**Kick-off: large handling robot for a rental fleet**

A rental firm hires out machine-tending cells to gear plants. It wants a large six-axis industrial robot arm on its own floor stand, with a gripper for toothed rings. Units move from site to site, are run by strangers and are hosed down between hires. We plan 300 a year.

**Work**
- Payload 175 kg, gripper included, centred 300 mm beyond the tool flange. Reach 3.05 m to the wrist centre.
- At least 80°/s at column, shoulder and elbow, and 100°/s at the wrist. The column swings at least 150° each way.
- Positions repeat within 0.1 mm.
- First job: rings of 140 mm bore, up to 20 kg, held by the bore without marking it.
- The stand also serves the cell's fixtures: 12 air functions and 20 sensor signals.

**Fits**
- Tools: ISO 9409-1, 160 mm circle, M12.
- The robot's mounting face is 770 mm above the floor, as in the firm's other cells. The stand and all that is fixed to it keep within 1.8 × 1.1 m.
- Robot, stand and gripper weigh at most 2.5 t, for the firm's trucks.
- The drives are in the firm's cabinet: 400 V to the motors, and 24 V. It plugs in at the robot's foot. Air is at 6 bar.

**Hard use**
- Protection IP67.
- Someone will run the column into the end of its travel at full speed. That may cost a cheap part, never a main part of the robot.
- A fitter changes any motor on site and finds its zero again with hand tools.

**Cost**
Works cost is to stay under €48,000 without the cabinet.

We have machining, grinding, sheet-metal, welding and assembly shops. Suppliers offer moulding, forging, sand and die casting, extrusion, springs, gear cutting, heat treatment, electronics and catalogue drives.

**Design reasoning**

**What 175 kg asks at full stretch**

The load's centre lies 500 mm from the wrist centre, as I put the flange 200 mm in front of it. Axis 5 then holds 175 × 9.81 × 0.5 = 0.86 kN m, and axis 4 the same with the wrist bent sideways. With the forearm level, the elbow holds 3.6 kN m of load and about 2.2 of its own arm. At the shoulder the load alone is 175 × 9.81 × 3.22 m = 5.5 kN m, and the arm adds about 7.1. An emergency stop puts an estimated 37 kN m of tilting moment on the base.

**Links that add up to 3.05 m**

Axis 2 stands 320 mm in front of axis 1, the lower arm is 1,135 mm long, and the wrist centre is 1,592.5 mm along the forearm, which runs 200 mm above axis 3. With the lower arm at its 85° limit this gives 320 + 1,131 + 1,605 = 3,056 mm.

A parallel link would keep the elbow's motor low, but would stop the forearm from folding back. I put the motor at the elbow.

**12.6 kN m at a 7 kN m shoulder**

Without help, the shoulder motor would have to hold 12,600 / (235 × 0.85) = 63 N m, against its 35 N m at stall. A drive of twice the size would strain the cost aim. A gas spring is compact, but needs recharging, which a hire fleet will neglect.

So two nested steel springs pull on a crank behind axis 2. At 85° they give 61 kN × 132 mm = 8.1 kN m. They sit in a housing that swings between the frame's cheeks.

**Six drives from three motor sizes**

| Axis | Ratio | Rated torque | Top speed |
|---|---|---|---|
| 1 | 196 | 3,136 N m | 100°/s |
| 2 | 235 | 6,990 N m | 84°/s |
| 3 | 219 | 6,000 N m | 90°/s |
| 4, 5 | 68 | 1,200 N m | 170, 120°/s |
| 6 | 121 | 600 N m | 190°/s |

Axes 1 to 3 share one type of 7.5 kW motor. At 90°/s the elbow's turns at 15 × 219 = 3,285 rpm, just under its 3,300. The shoulder's reaches 14 × 235 = 3,290 at 84°/s. With a ratio of 203.5 the shoulder would be faster, but would hold only 6.05 kN m, against an estimated 6.6 with the arm stretched out backward. Column, shoulder, elbow and flange use bought cycloidal reducers, which also serve as the main bearings of these joints. Gravity puts no torque on axis 1. Its peak of 7,840 N m brings about 4,000 kg m² to full speed in 0.9 s.

Axis 4 needs a hole for cables through its middle, with the motor beside it. Two spur stages do that, and the same gears fit axis 5. One gear set for two joints serves the cost aim.

**Taking the play out of the wrist**

Spur gears have play. The idler's bearings therefore sit in eccentric rings with 0.15 mm of throw, which the fitter turns until the last mesh is nearly tight. About 1.8 minutes remain. The gears are 16MnCr5, hobbed, case-hardened and ground on the flanks. The motor pinion's tip runs in a bearing of its own, as its teeth stand 66 mm from the motor's face.

**Cables through a turning column**

An outside loop would be torn off in hire. The harness rises through axis 1 in a 70 mm plastic liner. Turning 170° over 340 mm twists it 500° a metre. Jacketed motor cable bears about 200 and single cores about 1,100, so the motor cores run loose here, in a copper braid.

**Iron castings on a three-legged stand**

The links are ductile iron, sand cast with cores. Aluminium would bend about 2.4 times as far at the same section, and the 2.5 t limit leaves room for iron. Welded arms need no patterns, but at 300 a year patterns cost less than jigs and hours of welding. Casting asks for draft, rounded cores and 3 mm of stock on machined faces. Only covers are cast in aluminium.

The stand is S235 tube, welded. Three legs can't rock on a hirer's floor, as four can. Milling the finished stand would take a machine with room for its full height. Instead the 47 mm top plate is machined alone and screwed on over peeled shims, which take up the warping of the welds. Ten M24 bolts hold the base. If the rear pair alone resisted forward tilting, each would see 37 / 0.652 / 2 = 28 kN.

A stainless plate on the front beam carries two eight-station valve manifolds and six four-port signal blocks.

**Rings held from inside**

A bought three-jaw pneumatic gripper spreads three fingers in the bore. They reach from 124 to 156 mm across. Acetal sleeves protect the surface. The steel collar at each finger's foot is 32 mm across, as one of the sleeve's 36 mm would touch the bore too. At 3,000 N and a friction of 0.2 the sleeves hold 600 N, against a ring's 196 N. Piloted check valves in the gripper's cylinder keep its pressure if the supply fails. The gripper's body is a welded aluminium box, since its mass comes off the payload.

**Ends of travel**

On axis 1 a lug meets a plain 44 mm steel pin in the base. The pin bends: 44³/6 × 750 MPa = 10.6 kN m, or about 5.5 kJ in 30°. With the column turned aside, it lifts out after one screw is loosened. Axes 2, 3 and 5 end on polyurethane pads, 1° outside their ranges.

**Assembly and service**

1. Shim the stand's top and screw it on, anchor the stand and bolt on the base.
2. Fit the axis-1 reducer, frame, seal tube and motor.
3. Hang in the lower arm, slide in the shoulder reducer, then add the balancer. It is closed under a press, and a jack screw through its cap unloads the eye for fitting.
4. Build upper arm and wrist on the bench, and bolt them on.
5. Pull in the harness, close the covers, fill the gearboxes and fit the gripper.

Each motor is held by four screws, and its spare comes with the pinion shrunk on. Reamed 5 mm seats in both links of every joint take gauge pins. A straight-edge across them finds zero.

**Check against the brief**

- **Payload:** met at the wrist (0.86 of 1.2 kN m, for the load alone). The elbow needs an estimated 5.8 of its reducer's 6.0. The shoulder holds 35 × 235 × 0.85 = 7.0 kN m. It needs an estimated 6.0 in front, when the lower arm leans only partly and the springs help less, and 6.6 stretched out backward. That leaves only 6% above an estimate, and 3% at the elbow, so the first castings must be weighed before either counts as met. If they are heavy, the elbow needs a larger reducer. The tilting moments on the reducers' own bearings are still to be confirmed with their supplier.
- **Reach:** met, 3,056 mm.
- **Speeds:** met, 84°/s at the slowest main axis and 120°/s at the slowest wrist axis.
- **Swing:** met, 170° each way. The thin bus cables bear only about 500° a metre, so they have no margin. They need a longer free run, or the controller a limit of 150°, where they see 441.
- **Repeatability:** missed when the load changes sides, as axis 5's play is 0.105 mm at the flange; else to be tested. Each place must be approached from one side under its taught load. The miss stays open until the wrist's gears have less run-out, and a play well below 1.7 minutes.
- **Rings:** bore met. Marking, and grip on oily rings, are to be tested. A sure hold is missed: the check valves bridge a lost supply, but oil or a slow leak can still drop a ring. Each sleeve needs a lip beyond the ring's far face. The brief leaves the rings' width open, so the buyer must give it.
- **Fixtures:** met, 16 air functions and 24 signals.
- **Tool flange, mounting height:** met, 11 M12 threads on a 160 mm circle, and 770 mm.
- **Floor:** met, about 1.6 × 0.98 m with cables.
- **Mass:** met. The budget is 2.0 t, and heavy castings may make it 2.2.
- **Supply:** met. The motors need at most 380 V.
- **IP67:** missed for the whole arm. Gearboxes, bearings, motors, plugs and board recess are sealed, to be tested. The valve manifolds must be ordered to IP67 too. The cable ways are open and drain. Is that enough for the buyer? Tight ways need covers and glands at every opening, as the cables pass axes 2 and 3 in the open.
- **Column crash:** to be tested. Full load at full speed brings about 6 kJ, so the pin bends a little past 30°. A drive that still pushes adds to this. That work, and the strength of the lug and the pin's boss, must be worked out first.
- **Motor change:** missed, as it isn't safe yet. The layout allows it, time to be tested. Zero takes only hand tools, but its error at the flange has to be worked out. The brake leaves with the motor and the arm can fall, so axes 2 to 6 need locks that hold at any angle, as a dead motor can't drive to a set one. Their places and strength have to be worked out, for up to 6.6 kN m at the shoulder and 5.8 at the elbow.
- **Cost:** not costed. Suppliers' prices and shop hours have to be added up before release. Shared motors and gears, the spring balancer and iron castings serve it.

Two limits fall to the controller. Leaning back, the elbow meets the balancer's cap beyond −61°, or −50° with the forearm folded back. With this gripper, axis 5 must stay within ±110°.

Next:

1. Before release: joint locks and sleeve lips, neither of which the model has, shoulder ratio with its supplier, weight of the castings, less play in the wrist's gears, the bus cables' free run or swing limit, the column crash, the zero's error, the costing, and ring width and IP67 with the buyer.
2. At every new site: the approach to each place.

design.py (build123d, millimetres) builds the pieces and their assembly, and ends with product, the parts list, where each made piece names the folder of its shop programs. Its other words: bodies: what moves as one, the first standing still; joins: how the copies of a body hold; joints: a tree, each at 0 in the pose drawn; stops: copies that meet at the end of a range; loops: pins that close a linkage; couples: gears, screws, belts and cables; springs: their two ends; order: each copy with the way it comes from, and how far; show: about six seconds of the product at work; stands: false if it is held, hung or bolted down; mounted: what a wall, door or bench holds; yearly: how many are made in a year; spec: the ratings, loads, sizes and flows of such a product; drives: what moves each axis; tools: tool points with their payload; unit: two parts of one bought reducer or screw; harnesses: wires and cables with their ends, holds and runs, cut to length. Part 1 of 5:

FILE: design.py
"""Six-axis handling robot, 175 kg at 3.05 m, on its pedestal and with a gripper for rings.

Each link has its own frame: x forward, y to the left, z up, with the lower arm upright and the forearm level.
"""

import math
from collections import defaultdict, namedtuple
from functools import cache

from build123d import *


X, Y, Z = Vector(1, 0, 0), Vector(0, 1, 0), Vector(0, 0, 1)
HERE = Location()


def at(point, way=Z, across=None):
    """A place at that point, with its z along way."""
    return Plane(point, across or (Y if abs(way.X) > 0.9 else X), way).location


def polar(radius, angle):
    return radius * math.cos(math.radians(angle)), radius * math.sin(math.radians(angle))


def ring(diameter, count, start=0):
    return [polar(diameter / 2, start + 360 * k / count) for k in range(count)]


def spots(place, points, z=0):
    return [place * Pos(x, y, z) for x, y in points]


def under(points, z=0):
    return [at((x, y, z), -Z) for x, y in points]


def corners(points):
    """The wheels of an anticlockwise polygon whose corners (x, y, r) are rounded."""
    wheels = []
    for before, (x, y, r), after in zip(points[-1:] + points[:-1], points, points[1:] + points[:1]):
        back, on = (Vector(p[0] - x, p[1] - y).normalized() for p in (before, after))
        centre = Vector(x, y) + (back + on) * (r / abs(on.cross(back).Z))
        wheels.append((centre.X, centre.Y, math.copysign(r, on.cross(back).Z)))
    return wheels


def both_halves(half):
    return corners(half + [(x, -y, r) for x, y, r in half[::-1]])


def oblong(x0, x1, y0, y1, r):
    return corners([(x0, y0, r), (x1, y0, r), (x1, y1, r), (x0, y1, r)])


def case_screws(reducer):
    return ring(reducer.circle, reducer.bolts, 180 / reducer.bolts)


def motor_screws(motor):
    return ring(motor.circle, 4, 45)


def radial(radius, angle, z, place=HERE):
    """A place on a round face, with its z outward."""
    return place * at((*polar(radius, angle), z), Vector(*polar(1, angle)), Z)


def journal(bearing):
    """The radius of a bearing's shaft: k5, or m5 over 50 mm."""
    return (bearing[0] + (0.02 if bearing[0] > 50 else 0.01)) / 2


def seat_for(bearing):
    """The diameter of a bearing's seat: K7."""
    return bearing[1] - 0.01


def damper_seats(stop, place=HERE):
    """The faces of a joint's two abutments. Their z points along the arc, toward the striker."""
    return [place * Plane.XZ.location * Rot(0, 0, angle) * at((stop.radius, side * (stop.striker / 2 + DAMPER_HEIGHT), -stop.y), -Y * side) for angle, side in zip(stop.angles, (1, -1))]


def damper_screws(stop):
    return ring(stop.length - 20, 2)


# Machined features. The z of a feature's place points out of the metal, and its origin lies on the finished face.
STOCK = 3  # on the faces of a casting that are machined
SPIGOT_PLAY = 0.03  # of a motor's or reducer's h7 spigot in its H7 seat, on the diameter
SHRINK = 0.03  # a pinion's bore (R6) is so much under its motor's h6 shaft, 0.01 to 0.045 tight; it goes on at 160 degrees C, and an end screw draws it home
LEAD = 0.8  # lead-in chamfer of a seat; a shallow relief has none
Seat = namedtuple("Seat", "place d depth cored over", defaults=(0, 0, STOCK + 1))  # a round face or a bore; cored: the opening that is there before
Flat = namedtuple("Flat", "place length width over corner", defaults=(STOCK + 1, 10))  # a plane face
BackFace = namedtuple("BackFace", "place d bore")  # a round face that is cut from behind, through its bore
Bores = namedtuple("Bores", "places d depth head sunk", defaults=(0, 0))  # drilled holes, with a counterbore
Taps = namedtuple("Taps", "places d depth pitch through", defaults=(0, False))
Reams = namedtuple("Reams", "places d depth")  # H7
PITCH = {3: 0.5, 4: 0.7, 5: 0.8, 6: 1, 8: 1.25, 10: 1.5, 12: 1.75, 16: 2, 20: 2.5, 24: 3}
CLEAR = {3: 3.4, 4: 4.5, 5: 5.5, 6: 6.6, 8: 9, 10: 11, 12: 13.5, 16: 17.5, 20: 22, 24: 26}  # ISO 273, medium

# ---- Axes
PEDESTAL_HEIGHT = 770
SHOULDER_X, SHOULDER_Z = 320, 540  # axis 2, from axis 1 and from the base's underside
LOWER_ARM = 1135  # axis 2 to axis 3
ELBOW_RISE = 200  # axis 3 to axis 4
FOREARM = 1592.5  # axis 3 to the wrist centre, along axis 4
FLANGE_X = 200  # wrist centre to tool flange
ANGLES = (8.4, 43.8, 19.9, -23.8, -65.7, 85.3)
GRIPPER_TURN = -75  # with axis 6 at zero, where the dress pack is slackest
RANGES = ((-170, 170), (-65, 85), (-180, 70), (-300, 300), (-120, 120), (-220, 220))
SPEEDS = (100, 84, 90, 170, 120, 190)  # degrees a second
STOP_PIN_ANGLE, STOP_LUG_ANGLE = 110, 230  # on base and frame: axis 1 is at zero when they stand opposite
BALANCER_Y = -100
TRUNNION = (-385, 640)  # x and z on the frame
CRANK = (-131, 25)  # x and z of the balancer's eye on the lower arm
ZERO_1 = STOP_PIN_ANGLE + 180 - STOP_LUG_ANGLE
# Each joint has a reamed zero seat in both of its links. At zero the two lie in one plane with the axis: by eye this sets the
# turn counter, and a straight-edge against two gauge pins sets the resolver's offset
ZERO_SEAT = (5, 6)  # diameter and depth

BASE = Pos(0, 0, PEDESTAL_HEIGHT) * Rot(0, 0, -90)
FRAME = BASE * Rot(0, 0, ZERO_1 + ANGLES[0])
LOWER = FRAME * Pos(SHOULDER_X, 0, SHOULDER_Z) * Rot(0, ANGLES[1], 0)
UPPER = LOWER * Pos(0, 0, LOWER_ARM) * Rot(0, ANGLES[2], 0)
FORE = UPPER * Pos(0, 0, ELBOW_RISE) * Rot(ANGLES[3], 0, 0)
WRIST = FORE * Pos(FOREARM, 0, 0)
TILT = WRIST * Rot(0, ANGLES[4], 0)
TOOL = TILT * Pos(FLANGE_X, 0, 0) * Rot(ANGLES[5] + GRIPPER_TURN, 0, 0)
EYE = (FRAME.inverse() * LOWER * Pos(CRANK[0], BALANCER_Y, CRANK[1])).position - Vector(TRUNNION[0], BALANCER_Y, TRUNNION[1])
BALANCER = FRAME * Pos(TRUNNION[0], BALANCER_Y, TRUNNION[1]) * Rot(0, -math.degrees(math.atan2(EYE.Z, EYE.X)), 0)
ROD = BALANCER * Pos(EYE.length, 0, 0)

# ---- Servo motors with brake and resolver: the flange's face at z = 0, the shaft along +z, the sockets toward +x
Motor = namedtuple("Motor", "name side flange circle screw spigot shaft shaft_length end_screw length socket_z socket_out socket_gap torque peak kg amps brake_amps cable plug")
LARGE = Motor("AC servo motor 180, 7.5 kW, 35 N m at stall, to 3300 rpm, 400 V, IP67, with 24 V brake, resolver and thermistor, keyed shaft 32 h6 tapped M12", 180, 18, 200, 12, 114.3, 32, 50, 12, 280, -250, 20, 47, 35, 88, 25, 18.4, 0.8, "4x4 PTFE", "M23 6")
MEDIUM = Motor("AC servo motor 130, 2.9 kW, 18.6 N m at stall, to 2200 rpm, 400 V, IP67, with 24 V brake, resolver and thermistor, keyed shaft 24 h6 tapped M6", 130, 12, 145, 8, 110, 24, 36, 6, 225, -200, 8, 34, 18.6, 45, 13, 7, 0.5, "4x1.5 PTFE", "M17 6")
SMALL = Motor("AC servo motor 100, 2 kW, 6.4 N m at stall, to 4000 rpm, 400 V, IP67, with 24 V brake, resolver, thermistor and potted leads, keyed shaft 16 h6 tapped M5", 100, 10, 115, 6, 80, 16, 30, 5, 185, -66, 0, 15, 6.4, 19, 6.5, 4.5, 0.4, "4x0.75 PTFE", "M12 power 6")
# At those speeds their windings give 380, 353 and 344 V, under the drives' 400.
KEYS = {16: (5, 2), 24: (8, 3), 32: (10, 3)}  # DIN 6885: width, and height over the shaft

# ---- Cycloidal reducers: the output face at z = 0, the case below it; sizes of the usual catalogue units
Reducer = namedtuple("Reducer", "name d spigot output front nose flange body length circle bolts screw input ratio rated kg")  # kg: case, carrier, bearing, disc, crank, input
REDUCER_1 = Reducer("hollow cycloidal reducer 320C, 3136 N m", 440, 340, 380, 25, 25, 22, 105, 124, 410, 24, 12, 130, 35.6, 3136, (22, 36, 2, 4.3, 1.1, 6.4))
REDUCER_2 = Reducer("cycloidal reducer 700N, 7000 N m", 395, 353, 290, 10, 45, 30, 120, 142, 374, 24, 12, 52, 235, 7000, (22.5, 35, 1.7, 13, 2.7, 0.75))
REDUCER_3 = Reducer("cycloidal reducer 600N, 6000 N m", 345, 296, 250, 8, 22, 25, 110, 130, 320, 24, 12, 52, 219, 6000, (15.5, 21.5, 1, 9.2, 1.5, 0.75))
REDUCER_6 = Reducer("cycloidal reducer 60N, 600 N m", 183, 148, 124, 6, 26, 18, 58, 68, 166, 16, 8, 26, 121, 600, (2.7, 3, 0.15, 1, 0.19, 0.11))
OUTPUT_1 = [polar(160, 105 + 22.5 * (k + 0.5)) for k in range(2, 14)]  # M16; the gap is for motor 1
# 21 M16 through the carrier's posts: at 103 kN each and a friction of 0.15 they hold 35 kN m, the reducer's emergency-stop torque
OUTPUT_2 = [polar(r, post + step) for post in (60, 180, 300) for r, steps in ((123, (-18, -6, 6, 18)), (98, (-7.5, 7.5)), (75, (0,))) for step in steps]
OUTPUT_3 = [polar(r, post + step) for post in (60, 180, 300) for r, steps in ((108, (-24, -12, 0, 12, 24)), (86, (-16, 0, 16))) for step in steps]  # M12
OUTPUT_6 = ring(76, 9, 20)  # M10
CARRIER_HOLES = {1: Taps(spots(HERE, OUTPUT_1), 16, 21, through=True), 2: Bores(spots(HERE, OUTPUT_2), CLEAR[16], 121), 3: Taps(spots(HERE, OUTPUT_3), 12, 21), 6: Taps(spots(HERE, OUTPUT_6), 10, 17, through=True)}
AXIS_1 = at((0, 0, 222))  # on base and frame
AXIS_2 = at((0, 205, 0), -Y)  # on the lower arm
AXIS_3 = at((0, -172, 0), -Y)  # on the arm housing
AXIS_6 = at((172, 0, 0), X, -Y)  # on the tilt housing
SHOULDER, ELBOW = Pos(SHOULDER_X, 0, SHOULDER_Z), Pos(0, 0, LOWER_ARM)
OUTPUT_3_TURN = 75  # of the carrier on the lower arm
MOTOR_GAP, SMALL_MOTOR_GAP = 62, 38  # from a reducer's rear to the face of its motor

# ---- Gears: module, teeth, profile shift, and the heights between which the teeth stand
Gear = namedtuple("Gear", "module teeth shift z0 z1")
BACKLASH = 0.06  # each gear's teeth are so much thin
FLANK_GRADE, CROWN = 5, 0.006  # ISO 1328: the wrist's gears are ground after hardening, the pinions with a crown; it is left undrawn
# On axes 4 and 5 the idler's bearings sit in two eccentric rings. Both are turned to the same hole, until the last mesh has 0.01 to 0.04 mm of play
# at the tightest place of a whole turn. Run-out adds up to 0.035 elsewhere; as drawn it has the mean, 0.04, and the joint 1.8 minutes in all.
ECCENTRIC, TAKE_UP = 0.15, 0.11  # the rings' throw; how far the idler stands inside its nominal centres
CENTRE_WHEEL, CENTRE_PINION = Gear(2.5, 102, 0, 6, 30), Gear(2.5, 18, 0, 4, 32)  # axis 1, from the reducer's face
OUTPUT_WHEEL, SHAFT_PINION = Gear(3, 81, -0.4, 4, 48), Gear(3, 13, 0.4, 3, 49)  # axes 4 and 5, from the gear room's floor; 1130 MPa on the flanks at 1200 N m
IDLER_WHEEL, MOTOR_PINION = Gear(1.5, 142, -0.4, 50, 67), Gear(1.5, 13, 0.4, 49, 70)
# The shaft's teeth run on, topped, as a spline through the idler wheel, which is shrunk on: 35 MPa on its flanks at the peak of 385 N m
SPLINE, SPLINE_RADII, SPLINE_TIGHT = SHAFT_PINION._replace(z1=69), (18, 21, 21.3), 0.02  # the wheel's bore, the shaft's tips, the wheel's roots; on a tooth's thickness
CENTRE_RATIO = REDUCER_1.ratio - 1  # motor 1 rides on the reducer's output
TRAIN_RATIO = OUTPUT_WHEEL.teeth / SHAFT_PINION.teeth * IDLER_WHEEL.teeth / MOTOR_PINION.teeth
CENTRES_1, CENTRES_SLOW, CENTRES_FAST = (a.module * (a.teeth + b.teeth) / 2 for a, b in ((CENTRE_WHEEL, CENTRE_PINION), (OUTPUT_WHEEL, SHAFT_PINION), (IDLER_WHEEL, MOTOR_PINION)))
CENTRES_SLOW -= TAKE_UP
MOTOR_1_ANGLE, MOTOR_1_Z = 105, 335
MOTOR_1 = at((*polar(CENTRES_1, MOTOR_1_ANGLE), MOTOR_1_Z), -Z, Y)
# A train's place has its origin on the output axis and its x toward the idler; the motor lies off that line by bend.
Train = namedtuple("Train", "place bend radii rim tooling")  # rim: height of the joint face; tooling: the screws after which it has a tooling hole
TRAIN_4 = Train(at((-125, 0, ELBOW_RISE), -X, Vector(0, *polar(1, 50))), 65, (146, 148, 96), 54, (0, *range(9, 15)))
TRAIN_5 = Train(at((0, 115, 0), Y, -X), 0, (146, 131, 96), 48, range(5))
GEAR_FLOOR, GEAR_WALL, GEAR_TOP = 17, 19, 93  # floor thickness, width of the joint face, outside of the cover
OIL_ROOM = (66, -52, 140)  # widens the gear room of axis 4 toward the top
WHEEL_HOLES = ring(81, 12)
WHEEL_DOWELS = WHEEL_HOLES[::3]  # 10 mm, hardened: they carry the torque, with 15 kN each at its peak
WHEEL_SCREWS = [hole for hole in WHEEL_HOLES if hole not in WHEEL_DOWELS]  # M10
DOWEL_TOP = 27  # they end in blind holes, and so can't walk out
DOWEL_TIGHT = 0.01  # an m6 pin in a reamed hole
RING_D, RING_WIDTH, RING_HOLES = 76, 13, ring(65, 24)  # of the eccentric rings
RING_SCREWS = RING_HOLES[1::12]  # M4, between the output wheel's rim and the face of motor 4
IDLER_SHOULDERS, END_FLOAT = (2, 70), 0.3  # the idler floats between its two bearings
# The floors of the rings' seats in housing and cover, with x toward the throw
RING_SEATS = [at((CENTRES_SLOW, -ECCENTRIC, -RING_WIDTH), Z, Y), at((CENTRES_SLOW, -ECCENTRIC, sum(IDLER_SHOULDERS) + RING_WIDTH + END_FLOAT), -Z, Y)]

# ---- Bearings and seals: bore, outside, width
PIVOT_BEARING, MAIN_BEARING, NOSE_BEARING, IDLER_BEARING = (50, 90, 23), (100, 140, 25), (130, 180, 32), (25, 52, 15)
PINION_BEARING, CENTRE_BEARING, SLEEVE_BEARING = (15, 35, 11), (140, 175, 18), (130, 165, 18)
PIVOT_SEAL, EYE_SEAL, MAIN_SEAL, NOSE_SEAL = (60, 80, 8), (50, 68, 8), (100, 130, 8), (150, 180, 15)
GUARD_SEAL, HUB_SEAL, WHEEL_CAP = (90, 110, 8), (110, 130, 8), (60, 8)
SLEEVE_SEAL_Z = (71, 80)  # in the elbow gear cover: the mouth of the seal's seat, and the shoulder behind its back
CAP_OVERSIZE = 0.3  # of a sealing cap's rubber rim over its bore, DIN 3760
CORD, GROOVE_DEPTH, GROOVE_WIDTH = 3, 2.4, 4.5  # O-rings, squeezed by a fifth
MOTOR_RINGS, OUTPUT_2_RING, GUARD_RING = {LARGE: 120, MEDIUM: 115, SMALL: 85}, 270, 85  # their bores
SHIM = (100.1, 120, 0.5)  # DIN 988: its thickness is picked to preload a pair of taper roller bearings
ROD_BUSH, ROD_WIPER = (50, 55, 40), (50, 60, 7)
SCREW_HEADS = {3: (5.5, 2.5), 4: (7, 3), 5: (8.5, 4), 6: (10, 5), 8: (13, 6), 10: (16, 8), 12: (18, 10), 16: (24, 14)}  # ISO 4762: head, key
NUTS = {6: (10, 5.2), 12: (18, 10.8)}  # ISO 4032: flats, height
WASHERS = {6: (6.4, 12, 1.6), 10: (10.5, 20, 2), 12: (13, 24, 2.5), 16: (17, 40, 6), 24: (25, 44, 4)}  # ISO 7089; M16: DIN 7349
PLUG = (20, 14, 1.5)  # DIN 908 M20x1.5: thread, length, pitch
CLIP_WIDTH, CLIP_BAND, CLIP_FOOT = 20, 3, 11  # P-clips; foot: from the bundle to the screw
CLAMP_NUT = Taps([at((0, 0, 0), -Z)], 8, 11, through=True)  # of the round clamps
EARTH_WASHER, RING_TERMINAL = (6.4, 11, 0.7), 1  # DIN 6798 A; the terminal's thickness
GASKET, GASKET_SQUEEZED = 2, 1.6

# ---- End stops of axes 2, 3 and 5: a cast striker on the lower arm or the tilt housing squeezes a pad against a cast abutment
Stop = namedtuple("Stop", "radius y length width striker angles sweep")  # the pad's middle and size; the striker's thickness, and its angles on the pads; the abutments' arc
DAMPER_HEIGHT, DAMPER_PLATE, OVERRUN = 25, 4, 1  # the pads are met OVERRUN degrees outside the range
STRIKER_2, STRIKER_3 = 150, -105  # angles on the lower arm, from x toward z
STOP_2 = Stop(220, 195, 50, 34, 64, (STRIKER_2 - RANGES[1][0] + OVERRUN, STRIKER_2 - RANGES[1][1] - OVERRUN), 20)
STOP_3 = Stop(219, -158, 70, 18, 50, (STRIKER_3 + RANGES[2][1] + OVERRUN, STRIKER_3 + RANGES[2][0] - OVERRUN), 12)
STOP_5 = Stop(103, 72, 50, 18, 140, (OVERRUN - RANGES[4][0], -OVERRUN - RANGES[4][1]), 0)  # both pads sit on one wedge in the fork's throat

# ---- Base
BASE_WALL, SKIRT_HEIGHT, BOX_HEIGHT, BOX_FLOOR, EAR_HEIGHT = 11, 75, 182, 14, 25
BASE_TOP = AXIS_1.position.Z - REDUCER_1.nose - REDUCER_1.flange
SKIRT = [(-240, -275, 60), (170, -105, 240), (190, 0, 282), (170, 105, 240), (-240, 275, 60)]
BASE_CONE = [(0, 30), (322, 30), (318, 79), (215, 118, 40), (186, 126, 9), (186, 147, 6), (222, 149, 3), (222, BASE_TOP + STOCK), (0, BASE_TOP + STOCK)]
SUMP_Z = (83, 92, 96)  # the floor of the oil room of axis 1: its underside, its top, and the face of the seal's boss
BASE_CONE_ROOM = [(0, 20), (300, 20), (300, 72), (181, 111, 6), (179, SUMP_Z[0], 14), (45, SUMP_Z[0]), (45, SUMP_Z[2] + STOCK), (66, SUMP_Z[2] + STOCK), (70, SUMP_Z[1], 3), (166, SUMP_Z[1], 6),
                  (166, BASE_TOP + 40), (0, BASE_TOP + 40)]
GUARD_SEAT = at((0, 0, SUMP_Z[2] - GUARD_SEAL[2] - 0.5))
BOX_X, BOX_HALF = (-712, -262), 305  # the connector box behind the base
BASE_BOLTS = [(x, side * y) for x, y in ((372, 188), (292, 254), (200, 296)) for side in (1, -1)]
EAR_BOLTS = [(x, side * 368) for x in (0, -180) for side in (1, -1)]  # the rear pair
GUIDE_PINS, GUIDE_HEAD, GUIDE_SHANK = [(246, 275), (246, -275)], (20, 18), (12, 12)  # DIN 6321: a round and a diamond pin
TOOLING_HOLES = [(x, side * y) for x, y in ((420, 70), (335, 130), (-205, 290)) for side in (1, -1)]
STOP_PIN = polar(300, STOP_PIN_ANGLE)
STOP_D, STOP_BOSS, STOP_SEAT = 44, 100, 80  # the pin, the height of its boss, the depth of its seat; in a crash it bends, and takes 5.5 kJ in 30 degrees
STOP_SCREW = at((*STOP_PIN, STOP_BOSS - 30), Vector(*STOP_PIN).normalized(), Z) * Pos(0, 0, 62)
LID_SCREWS = [(x, y) for x in (BOX_X[0] + 16, BOX_X[1] - 16) for y in (-250, 0, 250)] + [(sum(BOX_X) / 2, side * (BOX_HALF - 16)) for side in (1, -1)]
CONNECTORS = at((BOX_X[0] - 4, 0, 92), -X)
CONNECTOR_SCREWS = [(x, y) for x in (-165, 0, 165) for y in (-58, 58)]
BASE_CLIPS = [at((-510, side * 55, BOX_FLOOR + 12), Z, Y * side) for side in (1, -1)]
BASE_EARTH = at((-550, 160, BOX_FLOOR + 12), Z, -X)
DRAIN_R, DRAIN_ANGLE, DRAIN_PLUG = 324, 235, 10  # the plug's length, DIN 906
DRAIN = radial(DRAIN_R, DRAIN_ANGLE, 95)  # a drilled rib leads the oil of axis 1 from its sump out to a plug
WEEP_HOLES = [radial(SKIRT[2][2] + 2, angle, 4, Pos(SKIRT[2][0], 0)) for angle in (-20, 0, 20, 38)]
ZERO_1_ANGLE = 255
BASE_CUTS = [
    Flat(at((-120, 0, 0), -Z), 1220, 840),
    Seat(at((0, 0, BASE_TOP)), 450, 0, 330, 11),
    Seat(at((0, 0, BASE_TOP)), REDUCER_1.spigot, 66, 330),
    Seat(at((0, 0, SUMP_Z[2])), 142, 0, 90),
    Seat(at((0, 0, SUMP_Z[2])), GUARD_SEAL[1], SUMP_Z[2] - GUARD_SEAT.position.Z, 90),
    Seat(GUARD_SEAT, 96, 6, 90),
    Flat(at((sum(BOX_X) / 2, 0, BOX_HEIGHT)), 480, 640),
    Seat(at((*STOP_PIN, STOP_BOSS)), 76, 0, STOP_D - 8),
    Seat(at((*STOP_PIN, STOP_BOSS)), STOP_D, STOP_SEAT, STOP_D - 8),
    *(Seat(place, 50) for place in spots(HERE, BASE_BOLTS, SKIRT_HEIGHT - 2) + spots(HERE, EAR_BOLTS, EAR_HEIGHT)),
    Bores(under(BASE_BOLTS), 25, SKIRT_HEIGHT),
    Bores(under(EAR_BOLTS), 25, EAR_HEIGHT + 1),
    Reams(under(GUIDE_PINS), GUIDE_HEAD[0], 24),
    Taps(spots(HERE, case_screws(REDUCER_1), BASE_TOP), 12, 28, through=True),
    Taps(spots(HERE, LID_SCREWS, BOX_HEIGHT), 6, 12),
    Bores([STOP_SCREW], CLEAR[8], 18),
    Taps([STOP_SCREW * Pos(0, 0, -18)], 8, 24, through=True),
    Taps(spots(CONNECTORS, CONNECTOR_SCREWS) + [*BASE_CLIPS, BASE_EARTH], 6, 12),
    Taps([DRAIN], PLUG[0], 18, PLUG[2]),
    Bores([DRAIN * Pos(0, 0, -20)], 18, 146),
    Reams([radial(222, ZERO_1_ANGLE, 162)], *ZERO_SEAT),
    Bores(WEEP_HOLES, 10, 16),
    Bores(spots(HERE, TOOLING_HOLES, SKIRT_HEIGHT), CLEAR[6], 16),
]

# ---- Frame
DECK_Z, DISH_Z = (305, 330), 277
WHEEL_ROOM_Z, CENTRE_BEARING_Z, CROWN_Z = 260, 255, 297  # the ceiling over the centre wheel; the underside of its bearing; the top of that bearing's boss
PILOT_Z = AXIS_1.position.Z - 5  # a lip centres the frame on the reducer's output
STOP_RING = [(0, AXIS_1.position.Z - STOCK), (186, AXIS_1.position.Z - STOCK), (187, PILOT_Z - STOCK), (199, PILOT_Z - STOCK), (201, 246), (205, 252), (210, 252), (214, 246),
             (216, AXIS_1.position.Z), (236, AXIS_1.position.Z), (238, 312), (0, 312)]
STOP_PADS = [radial(243, angle, 270) for angle in range(0, 360, 15) if abs(angle - STOP_LUG_ANGLE) > 12 and not 100 < angle < 125]
DECK = corners([(-278, -318, 20), (215, -318, 20), (246, -120, 200), (246, 312, 20), (-278, 312, 20)])
DECK_HOLES = [(-255, 50), (-255, -100), (-255, -240), (-130, -240), (110, -240), (195, -240), (225, -130), (228, 130), (-110, 255)]  # they drain the deck, and hold it for milling
CHEEK_GAP, CHEEK = 179, 50  # from the balancer's axis to a cheek; a cheek's thickness
CHEEK_Y = BALANCER_Y - CHEEK_GAP - CHEEK
RIGHT_CHEEK = [*corners([(-283, 520, 1), (-283, 312, 20), (222, 312, 40), (400, 490, 1)])[1:3], (SHOULDER_X + 6, SHOULDER_Z - 8, 82),
               *corners([(300, 614, 1), (-95, 612, 300), (-300, 728, 80), (-452, 700, 60), (-452, 590, 60), (-283, 520, 40), (-283, 312, 1)])[1:6]]
CHEEK_POCKET = corners([(-250, 350, 25), (190, 350, 25), (130, 470, 25), (110, 585, 25), (-250, 585, 25)])
CHEEK_RIB = corners([(-456, 587, 60), (-330, 535, 12), (-262, 612, 25), (-130, 582, 200), (85, 584, 6), (85, 604, 6), (-100, 606, 300), (-300, 722, 78), (-456, 697, 60)])
CHEEK_CHIN = corners([(120, 384, 4), (228, 366, 20), (385, 470, 6), (372, 486, 6), (232, 394, 20), (120, 398, 4)])
CHEEK_PADS = [(-235, 524), (-65, 524)]
FORK_PADS = [(-235, 347), (-50, 347)]  # for fork-lift pockets
ACCESS_HOLE, ACCESS_D = (SHOULDER_X + CRANK[0] + 18, SHOULDER_Z + 8), 76  # a key reaches the screw of the eye's shaft when the arm is upright
LEFT_CHEEK = corners([(-283, 312, 20), (-150, 312, 20), (-150, 570, 60), (-330, 725, 70), (-452, 700, 60), (-452, 590, 60), (-385, 540, 40), (-385, 345, 20)])
LEFT_WALL = corners([(-160, 310, 10), (300, 310, 10), (300, 640, 10), (90, 560, 100), (-160, 500, 10)])
DRUM_Y = (215, 335)
DRUM = [(0, 0), (254, 0, 6), (254, 30), (230, 40), (228, 120 + STOCK), (0, 120 + STOCK)]
DRUM_AT = at((SHOULDER_X, DRUM_Y[0], SHOULDER_Z), Y)
DRUM_FACE = at((SHOULDER_X, DRUM_Y[0], SHOULDER_Z), -Y)
DRUM_HOLES = [polar(243, angle) for angle in (*range(-90, 30, 15), *range(60, 150, 15))]
COVER_2 = at((SHOULDER_X, DRUM_Y[1], SHOULDER_Z), Y)
COVER_2_SCREWS, COVER_2_DOWELS = ring(432, 12, 15), ring(432, 2, 90)  # the dowels centre motor 2 on its reducer
DAMPERS_2 = damper_seats(STOP_2, SHOULDER)
# Pivots: the origin lies on a cheek's inner face, and z points outward.
PIVOTS = [at((TRUNNION[0], BALANCER_Y - CHEEK_GAP, TRUNNION[1]), -Y), at((TRUNNION[0], BALANCER_Y + CHEEK_GAP, TRUNNION[1]), Y), at((SHOULDER_X, BALANCER_Y - CHEEK_GAP, SHOULDER_Z), -Y)]
PIVOT_FACES = (56, 50, 74)  # how far each pivot's boss stands out
PIVOT_PLAY, PIVOT_SHOULDER, PIVOT_SEAT = 4, 10, 22  # gap to the link, depth of the seal's bore, depth of the shaft in the link
BOARD_BOX = at((-262, 318, 442), Y, -X)  # the recess for the boards
BOARD_BOX_SIZE, BOARD_DEPTH = (244, 250), 128
BOARD_COVER_SCREWS = [(x, y) for x in (-112, 112) for y in (-90, 0, 90)] + [(0, -115), (0, 115)]
BOX_ENTRY = at((BOARD_BOX.position.X, 262, BOARD_BOX.position.Z + BOARD_BOX_SIZE[1] / 2 + 8))  # a milled pad on top of the recess, for the split entry frame
ENTRY_HOLE, ENTRY_BUNDLE, ENTRY_SIZE = 52, 24, (86, 66, 22)  # the widest plug, 37 x 7, passes the hole beside the other cables
ENTRY_SCREWS = [(x, y) for x in (-34, 34) for y in (-24, 24)]
FRAME_EARTH = at((-196, 200, BOX_ENTRY.position.Z), Z, X)  # beside the screens' clamps
BOARD_SIZE, BOARD_HOLES = (190, 66), [(x, y) for x in (-89, 0, 89) for y in (-28, 28)]
BOARDS = [BOARD_BOX * Pos(0, y, -BOARD_DEPTH) for y in (-2, 68)]
POST_TOP = 412  # the harness is held here between axes 1 and 2
FRAME_CLIPS = [at((112, 38, POST_TOP), Z, -Y), at((88, 38, POST_TOP), Z, Y), at((122, 188, 334), Z, Vector(*polar(1, 30))), at((-130, 281, 540), X, Y)]
WALL_CLIPS = [at((-60, 306, 455), Y, -X), at((20, 306, 490), Y, X)]
GUARD_SCREWS = ring(116, 3, 45)
FRAME_PLUGS = spots(HERE, [polar(120, 230), polar(120, 330)], DISH_Z)
FRAME_CUTS = [
    Seat(at((0, 0, PILOT_Z), -Z), 410, 0, 266, 7),
    Seat(at(AXIS_1.position, -Z), REDUCER_1.output - 1, 0, 266, 7),
    Seat(at((0, 0, PILOT_Z), -Z), REDUCER_1.output, AXIS_1.position.Z - PILOT_Z, REDUCER_1.output - 1),
    Seat(at((0, 0, WHEEL_ROOM_Z), -Z), seat_for(CENTRE_BEARING), CENTRE_BEARING_Z + CENTRE_BEARING[2] - WHEEL_ROOM_Z, 156),
    Seat(at((0, 0, CROWN_Z)), 138, 0, 84),
    Seat(at((0, 0, CROWN_Z)), 90, 22, 84),
    *(Seat(place, 30) for place in spots(HERE, OUTPUT_1, DISH_Z) + FRAME_PLUGS),
    Flat(at(MOTOR_1.position), 186, 200, corner=31.5),
    Seat(at(MOTOR_1.position), LARGE.spigot, 6, 106),
    Seat(COVER_2, 470, 0, 396),
    Seat(COVER_2, 404, 85, 396),
    Seat(COVER_2 * Pos(0, 0, -85), 380, 0, 346),
    Seat(COVER_2 * Pos(0, 0, -85), REDUCER_2.spigot, 36, 346),
    *(seat for pivot, face in zip(PIVOTS, PIVOT_FACES) for seat in (
        Seat(pivot * Pos(0, 0, face), seat_for(PIVOT_BEARING), face - PIVOT_SHOULDER, 72), Seat(pivot * Pos(0, 0, PIVOT_SHOULDER), PIVOT_SEAL[1], PIVOT_SHOULDER + 1, 72))),
    Flat(BOARD_BOX, BOARD_BOX_SIZE[0] + 12, BOARD_BOX_SIZE[1] + 12),
    Flat(BOX_ENTRY, ENTRY_SIZE[0] + 14, ENTRY_SIZE[1] + 14),
    Taps(spots(BOX_ENTRY, ENTRY_SCREWS), 5, 10),
    Bores(under(OUTPUT_1, AXIS_1.position.Z), CLEAR[16], 56),
    Taps(spots(at(MOTOR_1.position), motor_screws(LARGE)), 12, 26),
    Taps(FRAME_PLUGS, PLUG[0], 19, PLUG[2], True),
    Taps(spots(COVER_2, case_screws(REDUCER_2), -85), 12, 24),
    Taps(spots(COVER_2, COVER_2_SCREWS), 10, 20),
    Reams(spots(COVER_2, COVER_2_DOWELS), 10, 16),
    Taps([at((x, CHEEK_Y - 12, z), -Y) for x, z in CHEEK_PADS], 12, 22),
    Taps([at((x, CHEEK_Y - 18, z), -Y) for x, z in FORK_PADS], 20, 26),
    Taps([at((x, CHEEK_Y - 6, z), -Y) for x, z in ((-212, 634), (-163, 626), (-22, 595), (30, 595))], 8, 12),
    Taps(spots(BOARD_BOX, BOARD_COVER_SCREWS), 6, 12),
]
FRAME_TAPS = [Taps(STOP_PADS, 12, 20), Taps([screw for seat in DAMPERS_2 for screw in spots(seat, damper_screws(STOP_2))] + FRAME_CLIPS + WALL_CLIPS + [FRAME_EARTH], 6, 12),
              Taps(spots(HERE, GUARD_SCREWS, CROWN_Z), 6, 10), Taps([place for board in BOARDS for place in spots(board, BOARD_HOLES)], 3, 8),
              Reams([radial(236.5, ZERO_1_ANGLE - ZERO_1, 231), radial(254, -90, 18, DRUM_AT)], *ZERO_SEAT),
              Bores([radial(238, angle, DISH_Z + 6) for angle in (52.5, 187.5)], 10, 52)]  # these drain the dish
FRAME_HOLES = [Bores(spots(HERE, DECK_HOLES, DECK_Z[1]), CLEAR[6], 26), Bores(spots(DRUM_FACE, DRUM_HOLES), CLEAR[6], 38)]
COVER_2_HEIGHT = AXIS_2.position.Y + REDUCER_2.length + MOTOR_GAP - DRUM_Y[1]
COVER_2_SECTION = [(53, COVER_2_HEIGHT + STOCK), (54, 44), (150, 30, 20), (190, 8), (191, -STOCK), (228, -STOCK), (227.5, 14 + STOCK, 2),
                   (203, 14 + STOCK, 3), (196, 30, 8), (145, 46, 10), (130, COVER_2_HEIGHT + STOCK, 3)]
COVER_2_PLUGS = spots(HERE, ring(336, 2, 90), 46)
COVER_2_CUTS = [
    Seat(at((0, 0, 0), -Z), 470, 0, 376),
    Seat(at((0, 0, COVER_2_HEIGHT)), 280, 0, 104),
    Seat(at((0, 0, COVER_2_HEIGHT)), LARGE.spigot, 8, 104),
    *(Seat(place, 21) for place in spots(HERE, COVER_2_SCREWS, 14)),
    *(Seat(place, 40) for place in COVER_2_PLUGS),
    Bores(under(COVER_2_SCREWS), CLEAR[10], 18),
    Taps(spots(HERE, motor_screws(LARGE), COVER_2_HEIGHT), 12, 25),
    Taps(COVER_2_PLUGS, PLUG[0], 34, PLUG[2], True),
    Reams(under(COVER_2_DOWELS), 10, 8),
    Bores(under(ring(432, 6)), CLEAR[6], 18),  # tooling holes
]

# ---- Lower arm. Rows: z; x of the rear and the front; y of the right and the left face; x where the right face begins and ends, and where the left one begins
ARM_WALL = 11
ARM_ROWS = [
    (-100, -62, 175, -186, 186, -40, 120, -58), (60, -62, 186, -186, 186, -40, 135, -58), (160, -50, 196, -192, 160, -30, 150, -46),
    (280, -12, 208, -220, 80, 0, 152, -6), (420, -30, 218, -270, -12, -18, 140, 0), (560, -63, 220, -322, -100, -49, 120, -24),
    (700, -103, 214, -347, -160, -87, 104, -35), (850, -142, 198, -350, -174, -126, 104, -50), (1010, -168, 172, -350, -176, -146, 112, -76),
    (1135, -134, 142, -350, -178, -120, 100, -112)]
ARM_UNDERSIDE = corners([(-300, -300, 5), (300, -300, 5), (300, 50, 5), (128, 70, 25), (62, -92, 70), (-300, -70, 5)])
SHOULDER_HUB = [(0, 118), (150, 118, 10), (192, 168, 10), (192, 200, 4), (160, 211 + STOCK), (56, 211 + STOCK), (55, 202), (0, 202)]
SHOULDER_DISH = [(0, 100), (128, 100), (148, 160, 15), (58, 160, 5), (50, 190, 10), (0, 190)]
ELBOW_HUB = [(0, 3), (70, 3), (71, -8), (136, -8), (138, 3), (148, 5, 5), (150, 164), (0, 164)]
MOUTH_D, MOUTH = 250, [(0, LOWER_ARM, 127), (12, 1072, 104)]
MOUTH_SLOPE = ((-351, 1030), (-205, 1290))  # y and z of the slanted rim
HUB_PLATE = 26
EYE_LUG = [(*CRANK, 46), (-20, -25, 50), (-10, 125, 35)]
LUG_Y = ((-181, -130), (-70, -22))
LUG_ROOT = -14  # inner face of the thick wall that carries the lugs
EYE_GAP = 5  # between the lugs that wall is hollowed round the rod's eye, as both faces stay as cast
# A web across the arm's open foot leads the balancer's pull from the lugs to the hub. Harness and core pass its round-edged hole
WEB_Z, WEB_HOLE, WEB_HOLE_D = (108, 124), (70, 30), 130
WEB_SECTION = [(WEB_HOLE_D / 2, WEB_Z[0], 7), (300, WEB_Z[0]), (300, WEB_Z[1]), (WEB_HOLE_D / 2, WEB_Z[1], 7)]
ARM_BOSSES = [(-52, 625), (82, 600), (-72, 880), (70, 858)]
ARM_RAILS = [((-35, 765), (-42, 938)), ((48, 750), (42, 922))]
ARM_PAD_Y = -358
# The arm is a closed box. Two clamps are pulled in with the harness, and screwed from outside through the left wall
ARM_CLAMPS, CLAMP_BOSS = [at((x, -56, 492), Vector(0, *polar(1, 33))) for x in (100, 155)], 31
ARM_CLIPS = [at((-30, -256, 990), -Y, -X), at((66, -256, 990), -Y, X)]  # in the mouth
MOUTH_BOSS = ELBOW * AXIS_3 * Pos(0, 62, HUB_PLATE + 14)
EYE_LAND = 55  # the eye's shaft in the outer lug: its journal and seal tracks pass that bore freely
EYE_PIVOT = at((CRANK[0], LUG_Y[0][0] + 2, CRANK[1]), -Y)
ARM_PIVOT = SHOULDER.inverse() * PIVOTS[2] * Pos(0, 0, -PIVOT_PLAY)
ELBOW_SCREWS = spots(ELBOW * AXIS_3 * Rot(0, 0, OUTPUT_3_TURN), OUTPUT_3, HUB_PLATE)
ARM_CUTS = [
    Seat(at((0, 211, 0), Y), 345, 0, 110),
    Seat(at((0, 211, 0), Y), REDUCER_2.output, 6, 110),
    Seat(at((0, -167, LOWER_ARM), Y), 280, 0, 140),
    Seat(at((0, -167, LOWER_ARM), Y), REDUCER_3.output, 5, 140),
    *(Seat(screw, 21) for screw in ELBOW_SCREWS),
    Seat(ARM_PIVOT, 90, 0, 42),
    Seat(ARM_PIVOT, PIVOT_BEARING[0], PIVOT_SEAT),
    Seat(EYE_PIVOT, 68),
    Seat(EYE_PIVOT, PIVOT_BEARING[0], 127),
    Seat(EYE_PIVOT, EYE_LAND, 52, PIVOT_BEARING[0] - 1),
    Taps([at(place.position, Y) for place in spots(AXIS_2, OUTPUT_2)], 16, 33),
    Bores([screw * at((0, 0, -HUB_PLATE), -Z) for screw in ELBOW_SCREWS], CLEAR[12], HUB_PLATE + STOCK),
    Taps([ARM_PIVOT * Pos(0, 0, -PIVOT_SEAT)], 16, 28),
    Taps([EYE_PIVOT * Pos(0, 0, -127)], 16, 31, through=True),
    Taps([at((x, ARM_PAD_Y, z), -Y) for x, z in ARM_BOSSES], 12, 16),
    Taps([at((a[0] + (b[0] - a[0]) * part, ARM_PAD_Y, a[1] + (b[1] - a[1]) * part), -Y) for a, b in ARM_RAILS for part in (0.3, 0.4, 1)], 10, 12),
    Taps([MOUTH_BOSS], 8, 14),
    Reams([at((0, 186, 192)), at((-148.5, -195, LOWER_ARM), -X)], *ZERO_SEAT),
]
ARM_CABLE_HOLES = [Taps(ARM_CLIPS, 6, 12), Bores(ARM_CLAMPS, CLEAR[8], CLAMP_BOSS + 1)]
ARM_HOLES = [Bores(spots(at((0, 208, 0), Y), [polar(181, angle) for angle in (*range(10, 200, 25), 235)]), CLEAR[6], 60),
             Bores(spots(ELBOW * AXIS_3, ring(90, 6), HUB_PLATE + STOCK), CLEAR[6], HUB_PLATE + 1)]  # tooling holes

# ---- Balancer, along its x from the trunnions
ALONG = at((0, 0, 0), X)
BALANCER_SEAM, SPRING_SEAT, BALANCER_NOSE = -185, 345, 425
BALANCER_SECTION = [(0, BALANCER_SEAM - STOCK), (166, BALANCER_SEAM - STOCK), (166, -160, 5), (154, -150, 8), (154, -62, 8), (165, -52, 6), (165, 30, 6), (154, 42, 8),
                    (152, 354, 8), (138, 359, 3), (136, 370, 4), (122, 373, 3), (120, 385, 4), (106, 388, 3), (104, 398, 4), (90, 401, 3),
                    (88, BALANCER_NOSE - 8 + STOCK, 6), (48, BALANCER_NOSE - 8 + STOCK), (44, BALANCER_NOSE - 30), (0, BALANCER_NOSE - 30)]
GUIDE_D, GUIDE_LENGTH = 76, 300  # the rod's guide reaches in from the nose, and has a bush at each end
# A recess in the front wall centres the outer spring, and a boss the inner one.
BALANCER_ROOM = [(0, -260), (138, -260), (138, -150), (143, -140), (141, SPRING_SEAT - 22, 8), (126, SPRING_SEAT - 16), (123.5, SPRING_SEAT), (58.5, SPRING_SEAT), (56, SPRING_SEAT - 15),
                 (GUIDE_D / 2 - 3.5, SPRING_SEAT - 15), (GUIDE_D / 2 - 3.5, 480), (0, 480)]
CAP_LENGTH = 240
CAP_SECTION = [(0, -CAP_LENGTH), (100, -CAP_LENGTH, 30), (124, -192, 8), (152, -186, 8), (154, -164, 3), (163, -160, 6), (166, STOCK), (139, STOCK), (135, -172, 12), (114, -182, 10),
               (98, 24 - CAP_LENGTH, 12), (32, 24 - CAP_LENGTH, 6), (28, 40 - CAP_LENGTH, 3), (0, 40 - CAP_LENGTH)]
CAP_SCREWS = ring(304, 12, 15)
BALANCER_PIVOTS = [at((0, side * (CHEEK_GAP - PIVOT_PLAY), 0), Y * side) for side in (-1, 1)]
GUIDE_SEAT = ALONG * Pos(0, 0, BALANCER_NOSE - 32)
BALANCER_CUTS = [
    Seat(at((BALANCER_SEAM, 0, 0), -X), 345, 0, 270),
    Seat(ALONG * Pos(0, 0, BALANCER_NOSE - 8), 184, 0, 90, 8),
    Seat(GUIDE_SEAT, 86, 0, GUIDE_D - 9),
    Seat(GUIDE_SEAT, GUIDE_D, 65, GUIDE_D - 9),
    *(seat for pivot in BALANCER_PIVOTS for seat in (Seat(pivot, 100), Seat(pivot, PIVOT_BEARING[0], PIVOT_SEAT))),
    Taps([pivot * Pos(0, 0, -PIVOT_SEAT) for pivot in BALANCER_PIVOTS], 16, 25, through=True),
    Taps(spots(at((BALANCER_SEAM, 0, 0), -X), CAP_SCREWS), 8, 16),
    Taps(spots(ALONG, ring(136, 4, 45), BALANCER_NOSE - 8), 10, 16),
    Taps([at((165, 0, 172))], 12, 16),  # for a lifting eye
]
CAP_CUTS = [Seat(HERE, 345, 0, 270), Bores(spots(HERE, CAP_SCREWS), CLEAR[8], 69), *(Seat(place, 14, 0, 0, 120) for place in under(CAP_SCREWS, -68)),
            Taps(under([(0, 0)], -CAP_LENGTH), 24, 41, through=True),  # a jack screw pushes the rod out here while the eye's shaft is fitted or drawn
            Bores(under(ring(110, 4), -CAP_LENGTH), CLEAR[6], 25)]  # vents
EYE_D, EYE_WIDTH, EYE_SHANK = 128, 52, 125
ROD_THREAD = (36, 50, 3)  # M36x3 and its length
EYE_FACE = at((0, -EYE_WIDTH / 2, 0), -Y)
GREASE_HOLES = [Rot(0, angle, 0) * Pos(0, 0, EYE_D / 2) for angle in (-30, -150)]  # inlet and outlet
EYE_CUTS = [
    Seat(EYE_FACE, seat_for(PIVOT_BEARING), (EYE_WIDTH + PIVOT_BEARING[2]) / 2, 60),
    Seat(at((0, PIVOT_BEARING[2] / 2, 0), -Y), EYE_SEAL[1], 16, 60),
    Seat(at((-EYE_SHANK, 0, 0), -X), 80),
    Taps([at((-EYE_SHANK, 0, 0), -X)], ROD_THREAD[0], ROD_THREAD[1] + 5, ROD_THREAD[2]),
    Taps(GREASE_HOLES, 6, 20, through=True),
]

# ---- Arm housing. Rows: x; y from and to; z from and to; corner radius
BARREL_ROWS = [(-120, -136, 116, 84, 362, 70), (-20, -132, 115, 98, 352, 66), (100, -130, 115, 98, 346, 66), (190, -126, 115, 90, 336, 80), (238, -117, 116, 84, 320, 108)]
HOUSING_NOSE = 260
ELBOW_DRUM = [(0, -125 - STOCK), (176, -125 - STOCK), (178, -60, 20), (150, -18, 20), (0, -18)]
CHIN = corners([(60, -140, 20), (215, -128, 25), (268, -70, 25), (252, 130, 10), (60, 130, 10)])
OIL_DOME = corners([(-25, 300, 10), (96, 300, 10), (150, 390, 20), (105, 452, 20), (20, 452, 20), (-35, 400, 20)])
OIL_POCKET = corners([(-12, 368, 12), (70, 364, 40), (106, 340, 12), (137, 390, 14), (99, 441, 14), (24, 441, 14), (-22, 397, 12)])
TOP_PADS = [(5, -92), (195, -92), (195, 70)]
HOUSING_TOP = 385
PAD_TAPS = [at((x, y - 27, 350), -Y) for x, y in TOP_PADS[:2]]
HOUSING_KNOB = at((88, -104, 335), Vector(0, -0.6, 0.8))
HOUSING_EAR = [(-160, 128, 13), (-138, 128, 13)]  # on the gear room's rim
CHIN_RIBS = [[(246, -30, 8), (238, 92, 8)], [(186, 40, 6), (222, 98, 6)]]
BRACKET = at((TRAIN_4.place.position.X - GEAR_TOP, 0, ELBOW_RISE), -X, Z)  # behind the cable sleeve
BRACKET_SCREWS = [(-72, -20), (-72, 20)]
STOP_ARC, STOP_ARC_EAR = [polar(205, angle) for angle in range(80, 126, 15)], polar(240, 119)  # tapped for extra stops
MOTOR_3 = at((0, AXIS_3.position.Y + REDUCER_3.length + MOTOR_GAP, 0), -Y)
DAMPERS_3 = damper_seats(STOP_3)
NOSE = at((HOUSING_NOSE, 0, ELBOW_RISE), X)
HOUSING_PLUGS = [at((x, -17, z), Y) for x, z in (polar(116, 0), polar(116, -90))]  # beside motor 3: they open into the oil room behind the reducer
HOUSING_EARTH = at((60, 121, 183), Y)
HOUSING_CLIPS = [
    at((120, -128, 322), Vector(0, -0.8, 0.6), -X), at((120, 40, 356), Z, -X), at((150, 121, 250), Y, -X), at((-50, 126, 150), Y, Z),
    at((272, -102, 358), X, Vector(0, *polar(1, 108))), at((272, 82, 362), X, Vector(0, *polar(1, 65))), at((205, -78, -88), Y, Z), at((-112, -10, -30), Y, Vector(0.6, 0, 0.8))]

# ---- Forearm tube and extender, along x
TUBE_END, EXTENDER_END, JOINT_D, JOINT_FLANGE = 700, 1118, 230, 24
JOINT_SCREWS, WRIST_SCREWS = ring(200, 12), ring(200, 12, 15)
TUBE_REAR, TUBE_D, EXTENDER_D, JOINT_SPIGOT = -131, 176, 168, 160
SCREW_FACE_D = TUBE_D + 3

# ---- Wrist. Rows as for the arm housing
WRIST_START = EXTENDER_END - FOREARM
FORK_ROWS = [(WRIST_START + 15, -111, 111, -111, 111, 106), (-400, -108, 116, -110, 110, 88), (-320, -106, 122, -106, 106, 50), (-120, -106, 122, -100, 100, 36)]
FORK_GAP, FORK_SIDE = 97, -115
FORK_FACE = at((0, FORK_SIDE, 0), -Y)
THROAT = [(-166, -74, 25), (-198, -74, 8), (-254, -141, 5), (200, -170, 5)]  # its lower half: it hugs motor 5, and lets the tool flange swing to 130 degrees
FLANGE_RELIEF, RELIEF_DEPTH = [oblong(-165, -115, z - 16, z + 16, 10) for z in (134, -134)], 4  # in the left cheek's edges, for the tool flange's rim
DAMPERS_5 = damper_seats(STOP_5)
WEDGE_ROOT = (-180, -52, 2)  # its lower corner, behind the throat's wall
FORK_ROOM = [(-436, -130, 5), (-254, -130, 5), (-201, -67, 14), (-173, -67, 18)]

WRIST_COVER = [(0, 0, 113), *corners([(0, 113, 1), (-325, 106, 60), (-372, 84, 40), (-470, 74, 22), (-470, -74, 22), (-372, -84, 40), (-325, -106, 60), (0, -113, 1)])[1:7]]
WRIST_COVER_HEIGHT, WRIST_COVER_NOSE = 44, 24
WRIST_CROWN = [(0, 0, 108), (-275, 42, 60), (-275, -42, 60)]
WRIST_COVER_SCREWS = [(x, side * z) for x, z in ((-452, 54), (-385, 62), (-130, 90), (53, 78)) for side in (1, -1)]
WRIST_CLIPS = [at((-398, 14, 24), -Y, Z), at((-125, FORK_SIDE, 50), -Y, Z)]
COVER_CLIP = at((-440, 24, WRIST_COVER_NOSE + 12), Z, Vector(*polar(1, 65)))  # holds the dress pack's carrier
# Whichever way the wrist stands, one of these holes lies low and drains its room
DRAIN_D = 8
FORK_DRAINS = [Bores([at((THROAT[0][0], y, z), X) for y in (-70, 54) for z in (-45, 45)], DRAIN_D, 10),
               Bores([at((-208, 0, side * 86), Vector(0.77, 0, side * 0.64)) for side in (1, -1)], DRAIN_D, 10)]
COVER_DRAINS = Bores([radial(WRIST_COVER[0][2], angle, 7) for angle in (-90, 0, 90)], DRAIN_D, 10)
# A ring on the right cheek, centred on the main bearing, holds that bearing's outer seal; two screws shut its grease inlet and outlet
SEAL_RING_D, SEAL_RING_HEIGHT, SEAL_RING_SCREWS = 166, 14, ring(153, 6)
SEAL_RING_SECTION = [(63, 2.2), (70.03, 2.2), (70.03, 0.5), (70.5, 0), (SEAL_RING_D / 2, 0), (SEAL_RING_D / 2, SEAL_RING_HEIGHT - 1.5), (SEAL_RING_D / 2 - 1.5, SEAL_RING_HEIGHT), (65.5, SEAL_RING_HEIGHT),
                     (HUB_SEAL[1] / 2, SEAL_RING_HEIGHT - 1), (HUB_SEAL[1] / 2, SEAL_RING_HEIGHT - HUB_SEAL[2]), (63, SEAL_RING_HEIGHT - HUB_SEAL[2])]
GREASE_WAYS = [radial(SEAL_RING_D / 2, angle, 4.5) for angle in (135, 225)]
SEAL_RING_CUTS = [Bores(spots(HERE, SEAL_RING_SCREWS, SEAL_RING_HEIGHT), CLEAR[4], 15, 8, 9), Taps(GREASE_WAYS, 5, 9), Bores([hole * Pos(0, 0, -10) for hole in GREASE_WAYS], 2.5, 11)]
TILT_HALF, TILT_REAR = 80, -62
TILT_OUTLINE = oblong(-77, 77, -66, 66, 20)
MOTOR_6 = AXIS_6 * Pos(0, 0, -REDUCER_6.length - SMALL_MOTOR_GAP)
TILT_FACE = AXIS_6 * Pos(0, 0, -REDUCER_6.nose - REDUCER_6.flange)
TILT_SIDES = [at((0, TILT_HALF, 0), Y, -X), at((0, -TILT_HALF, 0), -Y)]
TILT_BACK = at((TILT_REAR, 0, 0), -X)
TILT_COVER_SCREWS = [(y, z) for y in (-68, 68) for z in (-42, 42)]
TILT_COVER_HEIGHT = 70
TILT_PLUG = at((96, 0, 88))
TILT_CUTS = [
    Seat(TILT_FACE, 220, 0, 140),
    Seat(TILT_FACE, REDUCER_6.spigot, 18, 140),
    Seat(MOTOR_6 * Pos(0, 0, 14), SMALL.spigot, 18, 72),
    BackFace(at(MOTOR_6.position, -X), 134, SMALL.spigot),
    Flat(TILT_BACK, 180, 160),
    *(seat for side in TILT_SIDES for seat in (Seat(side, 126, 0, 54), Seat(side, MAIN_BEARING[0], 4, 54))),
    Taps(spots(TILT_FACE, case_screws(REDUCER_6)), 8, 14),
    Taps(spots(MOTOR_6, motor_screws(SMALL), 14), 6, 15, through=True),
    Taps([place for side in TILT_SIDES for place in spots(side, WHEEL_SCREWS, -4)], 10, 23, through=True),
    Taps(spots(TILT_BACK, TILT_COVER_SCREWS), 5, 10),
    Reams(spots(TILT_SIDES[0], WHEEL_DOWELS, -4), 10, 14),
    Reams([at((0, -48, -66), -Z), at((119, 0, -93), -Z)], *ZERO_SEAT),
    Seat(TILT_PLUG, 28, 0, 0, 8),
    Taps([TILT_PLUG], PLUG[0], 20, PLUG[2], True),
    Bores([at((x, 0, side * z), Z * side) for x, z in ((-45, 66), (52, 78)) for side in (1, -1)], DRAIN_D, 26),
]

# ---- Turned pieces: half sections (r, z), from the bore at the lower end outward and round
PIVOT_R, MAIN_R, NOSE_R, IDLER_R, PINION_R, CENTRE_R = map(journal, (PIVOT_BEARING, MAIN_BEARING, NOSE_BEARING, IDLER_BEARING, PINION_BEARING, CENTRE_BEARING))
STOP_PIN_SECTION = [(0, -STOP_SEAT), (21, -STOP_SEAT), (STOP_D / 2 - 0.03, 1 - STOP_SEAT), (STOP_D / 2 - 0.03, 0), (STOP_D / 2, 2), (STOP_D / 2, 186), (14, 194), (0, 194)]
GUARD_FLANGE, SEAL_TRACK = 5, 30
SEAL_TUBE_SECTION = [(40, -214), (43, -214), (44.98, -210), (44.98, 0), (66, 0), (66, GUARD_FLANGE), (40, GUARD_FLANGE)]  # the oil seal of axis 1 runs on it
GUARD_SECTION = [(38, -217), (39, -217), (39.7, -215), (39.7, 0), (66, 0), (66, GUARD_FLANGE), (40, GUARD_FLANGE), (35, 0), (35, -213)]  # it lines the seal tube for the cables
GUARD_GROOVE = (GUARD_SEAL[0] - 2 * GROOVE_DEPTH, -5 - GROOVE_WIDTH, -5)  # diameter, from, to
SLEEVE_BORE, SLEEVE_SCREWS, SLEEVE_BEARING_Z = 96, ring(113, 6), 1.5 - REDUCER_1.body
SLEEVE_TAPS = Taps(spots(HERE, SLEEVE_SCREWS, CENTRE_WHEEL.z0 + 3), 8, 16)
PIVOT_SHAFT_SECTION = [(8.75, -25.5), (24, -25.5), (24.99, -24.5), (24.99, 9), (PIVOT_R, 10), (PIVOT_R, 33), (30, 33), (30, 38), (29, 39), (13, 39), (13, 23), (8.75, 23)]
PIVOT_SPACER_SECTION = [(25.05, -PIVOT_PLAY), (29.5, -PIVOT_PLAY), (30, -3), (30, PIVOT_SHOULDER), (25.05, PIVOT_SHOULDER)]
EYE_SHAFT_SECTION = [(8.75, -126), (24, -126), (24.99, -123), (24.99, -92), (PIVOT_R, -91), (PIVOT_R, -51), (26.5, -51), (EYE_LAND / 2 - 0.01, -49), (EYE_LAND / 2 - 0.01, 0),
                     (32, 0), (32, 5), (31, 6), (13, 6), (13, -12), (8.75, -12)]
PIVOT_PULLER, EYE_PULLER = (Taps([at((0, 0, half[-1][1]))], 20, 20) for half in (PIVOT_SHAFT_SECTION, EYE_SHAFT_SECTION))  # the shafts are drawn by these threads
PIVOT_COVER_SECTION, PIVOT_COVER_PULLER = [(0, -23), (44, -23), (45.01, -22), (45.01, -1), (44, 0), (27, 0), (25, 2), (0, 2)], Taps([at((0, 0, 2))], 12, 14)
GUIDE_SECTION = [(28, -GUIDE_LENGTH), (36, -GUIDE_LENGTH), (37.5, 2 - GUIDE_LENGTH), (37.5, -66), (GUIDE_D / 2 + 0.02, -63), (GUIDE_D / 2 + 0.02, 0), (42, 0), (42, 9), (41, 10),
                 (30.5, 10), (30, 9), (30, 2), (27.5, 2), (27.5, 2 - ROD_BUSH[2]), (26, 2 - ROD_BUSH[2]), (26, ROD_BUSH[2] - GUIDE_LENGTH), (27.5, ROD_BUSH[2] - GUIDE_LENGTH), (27.5, 1 - GUIDE_LENGTH)]
EYE_COVER_SECTION = [(34, 0), (42.5, 0), (42.5, 4), (44.5, 4), (45.01, 5), (45.01, 14), (44.5, 14.5), (34.5, 14.5), (34, 13.5)]
PISTON_X = -850  # from the eye to the face that the springs stand on
SPRING_STEP = 10  # the inner spring stands on a step, which centres the outer one
PISTON_SECTION = [(18, -30), (50, -30), (122, -18), (123, -17), (123, 0), (89, 0), (89, SPRING_STEP - 2), (87, SPRING_STEP), (59, SPRING_STEP), (59, 18), (57, 20), (18, 20)]
PISTON_HOLES = Bores(under(ring(76, 2), -30), 10, 14)  # a pin spanner here, against a bar in the eye, tightens both threads of the rod
ROD_ENDS = (PISTON_X + 20, -EYE_SHANK)
ROD_RELIEF = (15.8, 7)  # radius and width of the threads' relief grooves
ROD_TIP = [(0, ROD_THREAD[1]), (16, ROD_THREAD[1]), (18, ROD_THREAD[1] - 2), (18, 0), (24, 0), (24.96, -3)]
ROD_SECTION = [(r, ROD_ENDS[0] - z) for r, z in ROD_TIP] + [(r, ROD_ENDS[1] + z) for r, z in ROD_TIP[::-1]]
Spring = namedtuple("Spring", "wire outer coils free")
# 102 + 75 N/mm: 36 kN upright; 61 kN, or 8100 N m, at 85 degrees. With 175 kg at 300 mm from the flange, held out in front, they leave axis 2 under its rated torque
# Both are hot-coiled from ground bar, hardened, preset and peened
OUTER_SPRING, INNER_SPRING = Spring(32, 244, 11, 845), Spring(24, 168, 15, 780)
SPRING_GRADE = "52CrMoV4, 1500 MPa"
SPRING_LENGTH = SPRING_SEAT - EYE.length - PISTON_X
TILT_HUB_SECTION = [(28, -4), (49, -4), (49.99, -3), (49.99, 1), (MAIN_R, 2), (MAIN_R, 40), (49, 41), (28, 41)]
CABLE_HUB_SECTION = [(30, -4), (49, -4), (49.99, -3), (49.99, 1), (MAIN_R, 2), (MAIN_R, 37), (HUB_SEAL[0] / 2, 37), (HUB_SEAL[0] / 2, 48), (54, 50), (31, 50), (28, 46), (28, -2)]
CABLE_SLEEVE_SECTION = [(28, 22), (29.5, 22), (30.02, 23), (30.02, GEAR_TOP - 7), (28.2, GEAR_TOP - 1), (27, GEAR_TOP - 1), (26, GEAR_TOP - 3), (26, 26)]
RING_SECTION = [(24, 0), (RING_D / 2 - 0.5, 0), (RING_D / 2 - 0.01, 0.5), (RING_D / 2 - 0.01, RING_WIDTH), (24, RING_WIDTH)]
RING_CUTS = [Seat(at((ECCENTRIC, 0, RING_WIDTH)), seat_for(IDLER_BEARING), RING_WIDTH + 1, 48), Bores(spots(HERE, RING_HOLES, RING_WIDTH), CLEAR[4], RING_WIDTH + 1)]
FLANGE_DEPTH = FLANGE_X - AXIS_6.position.X
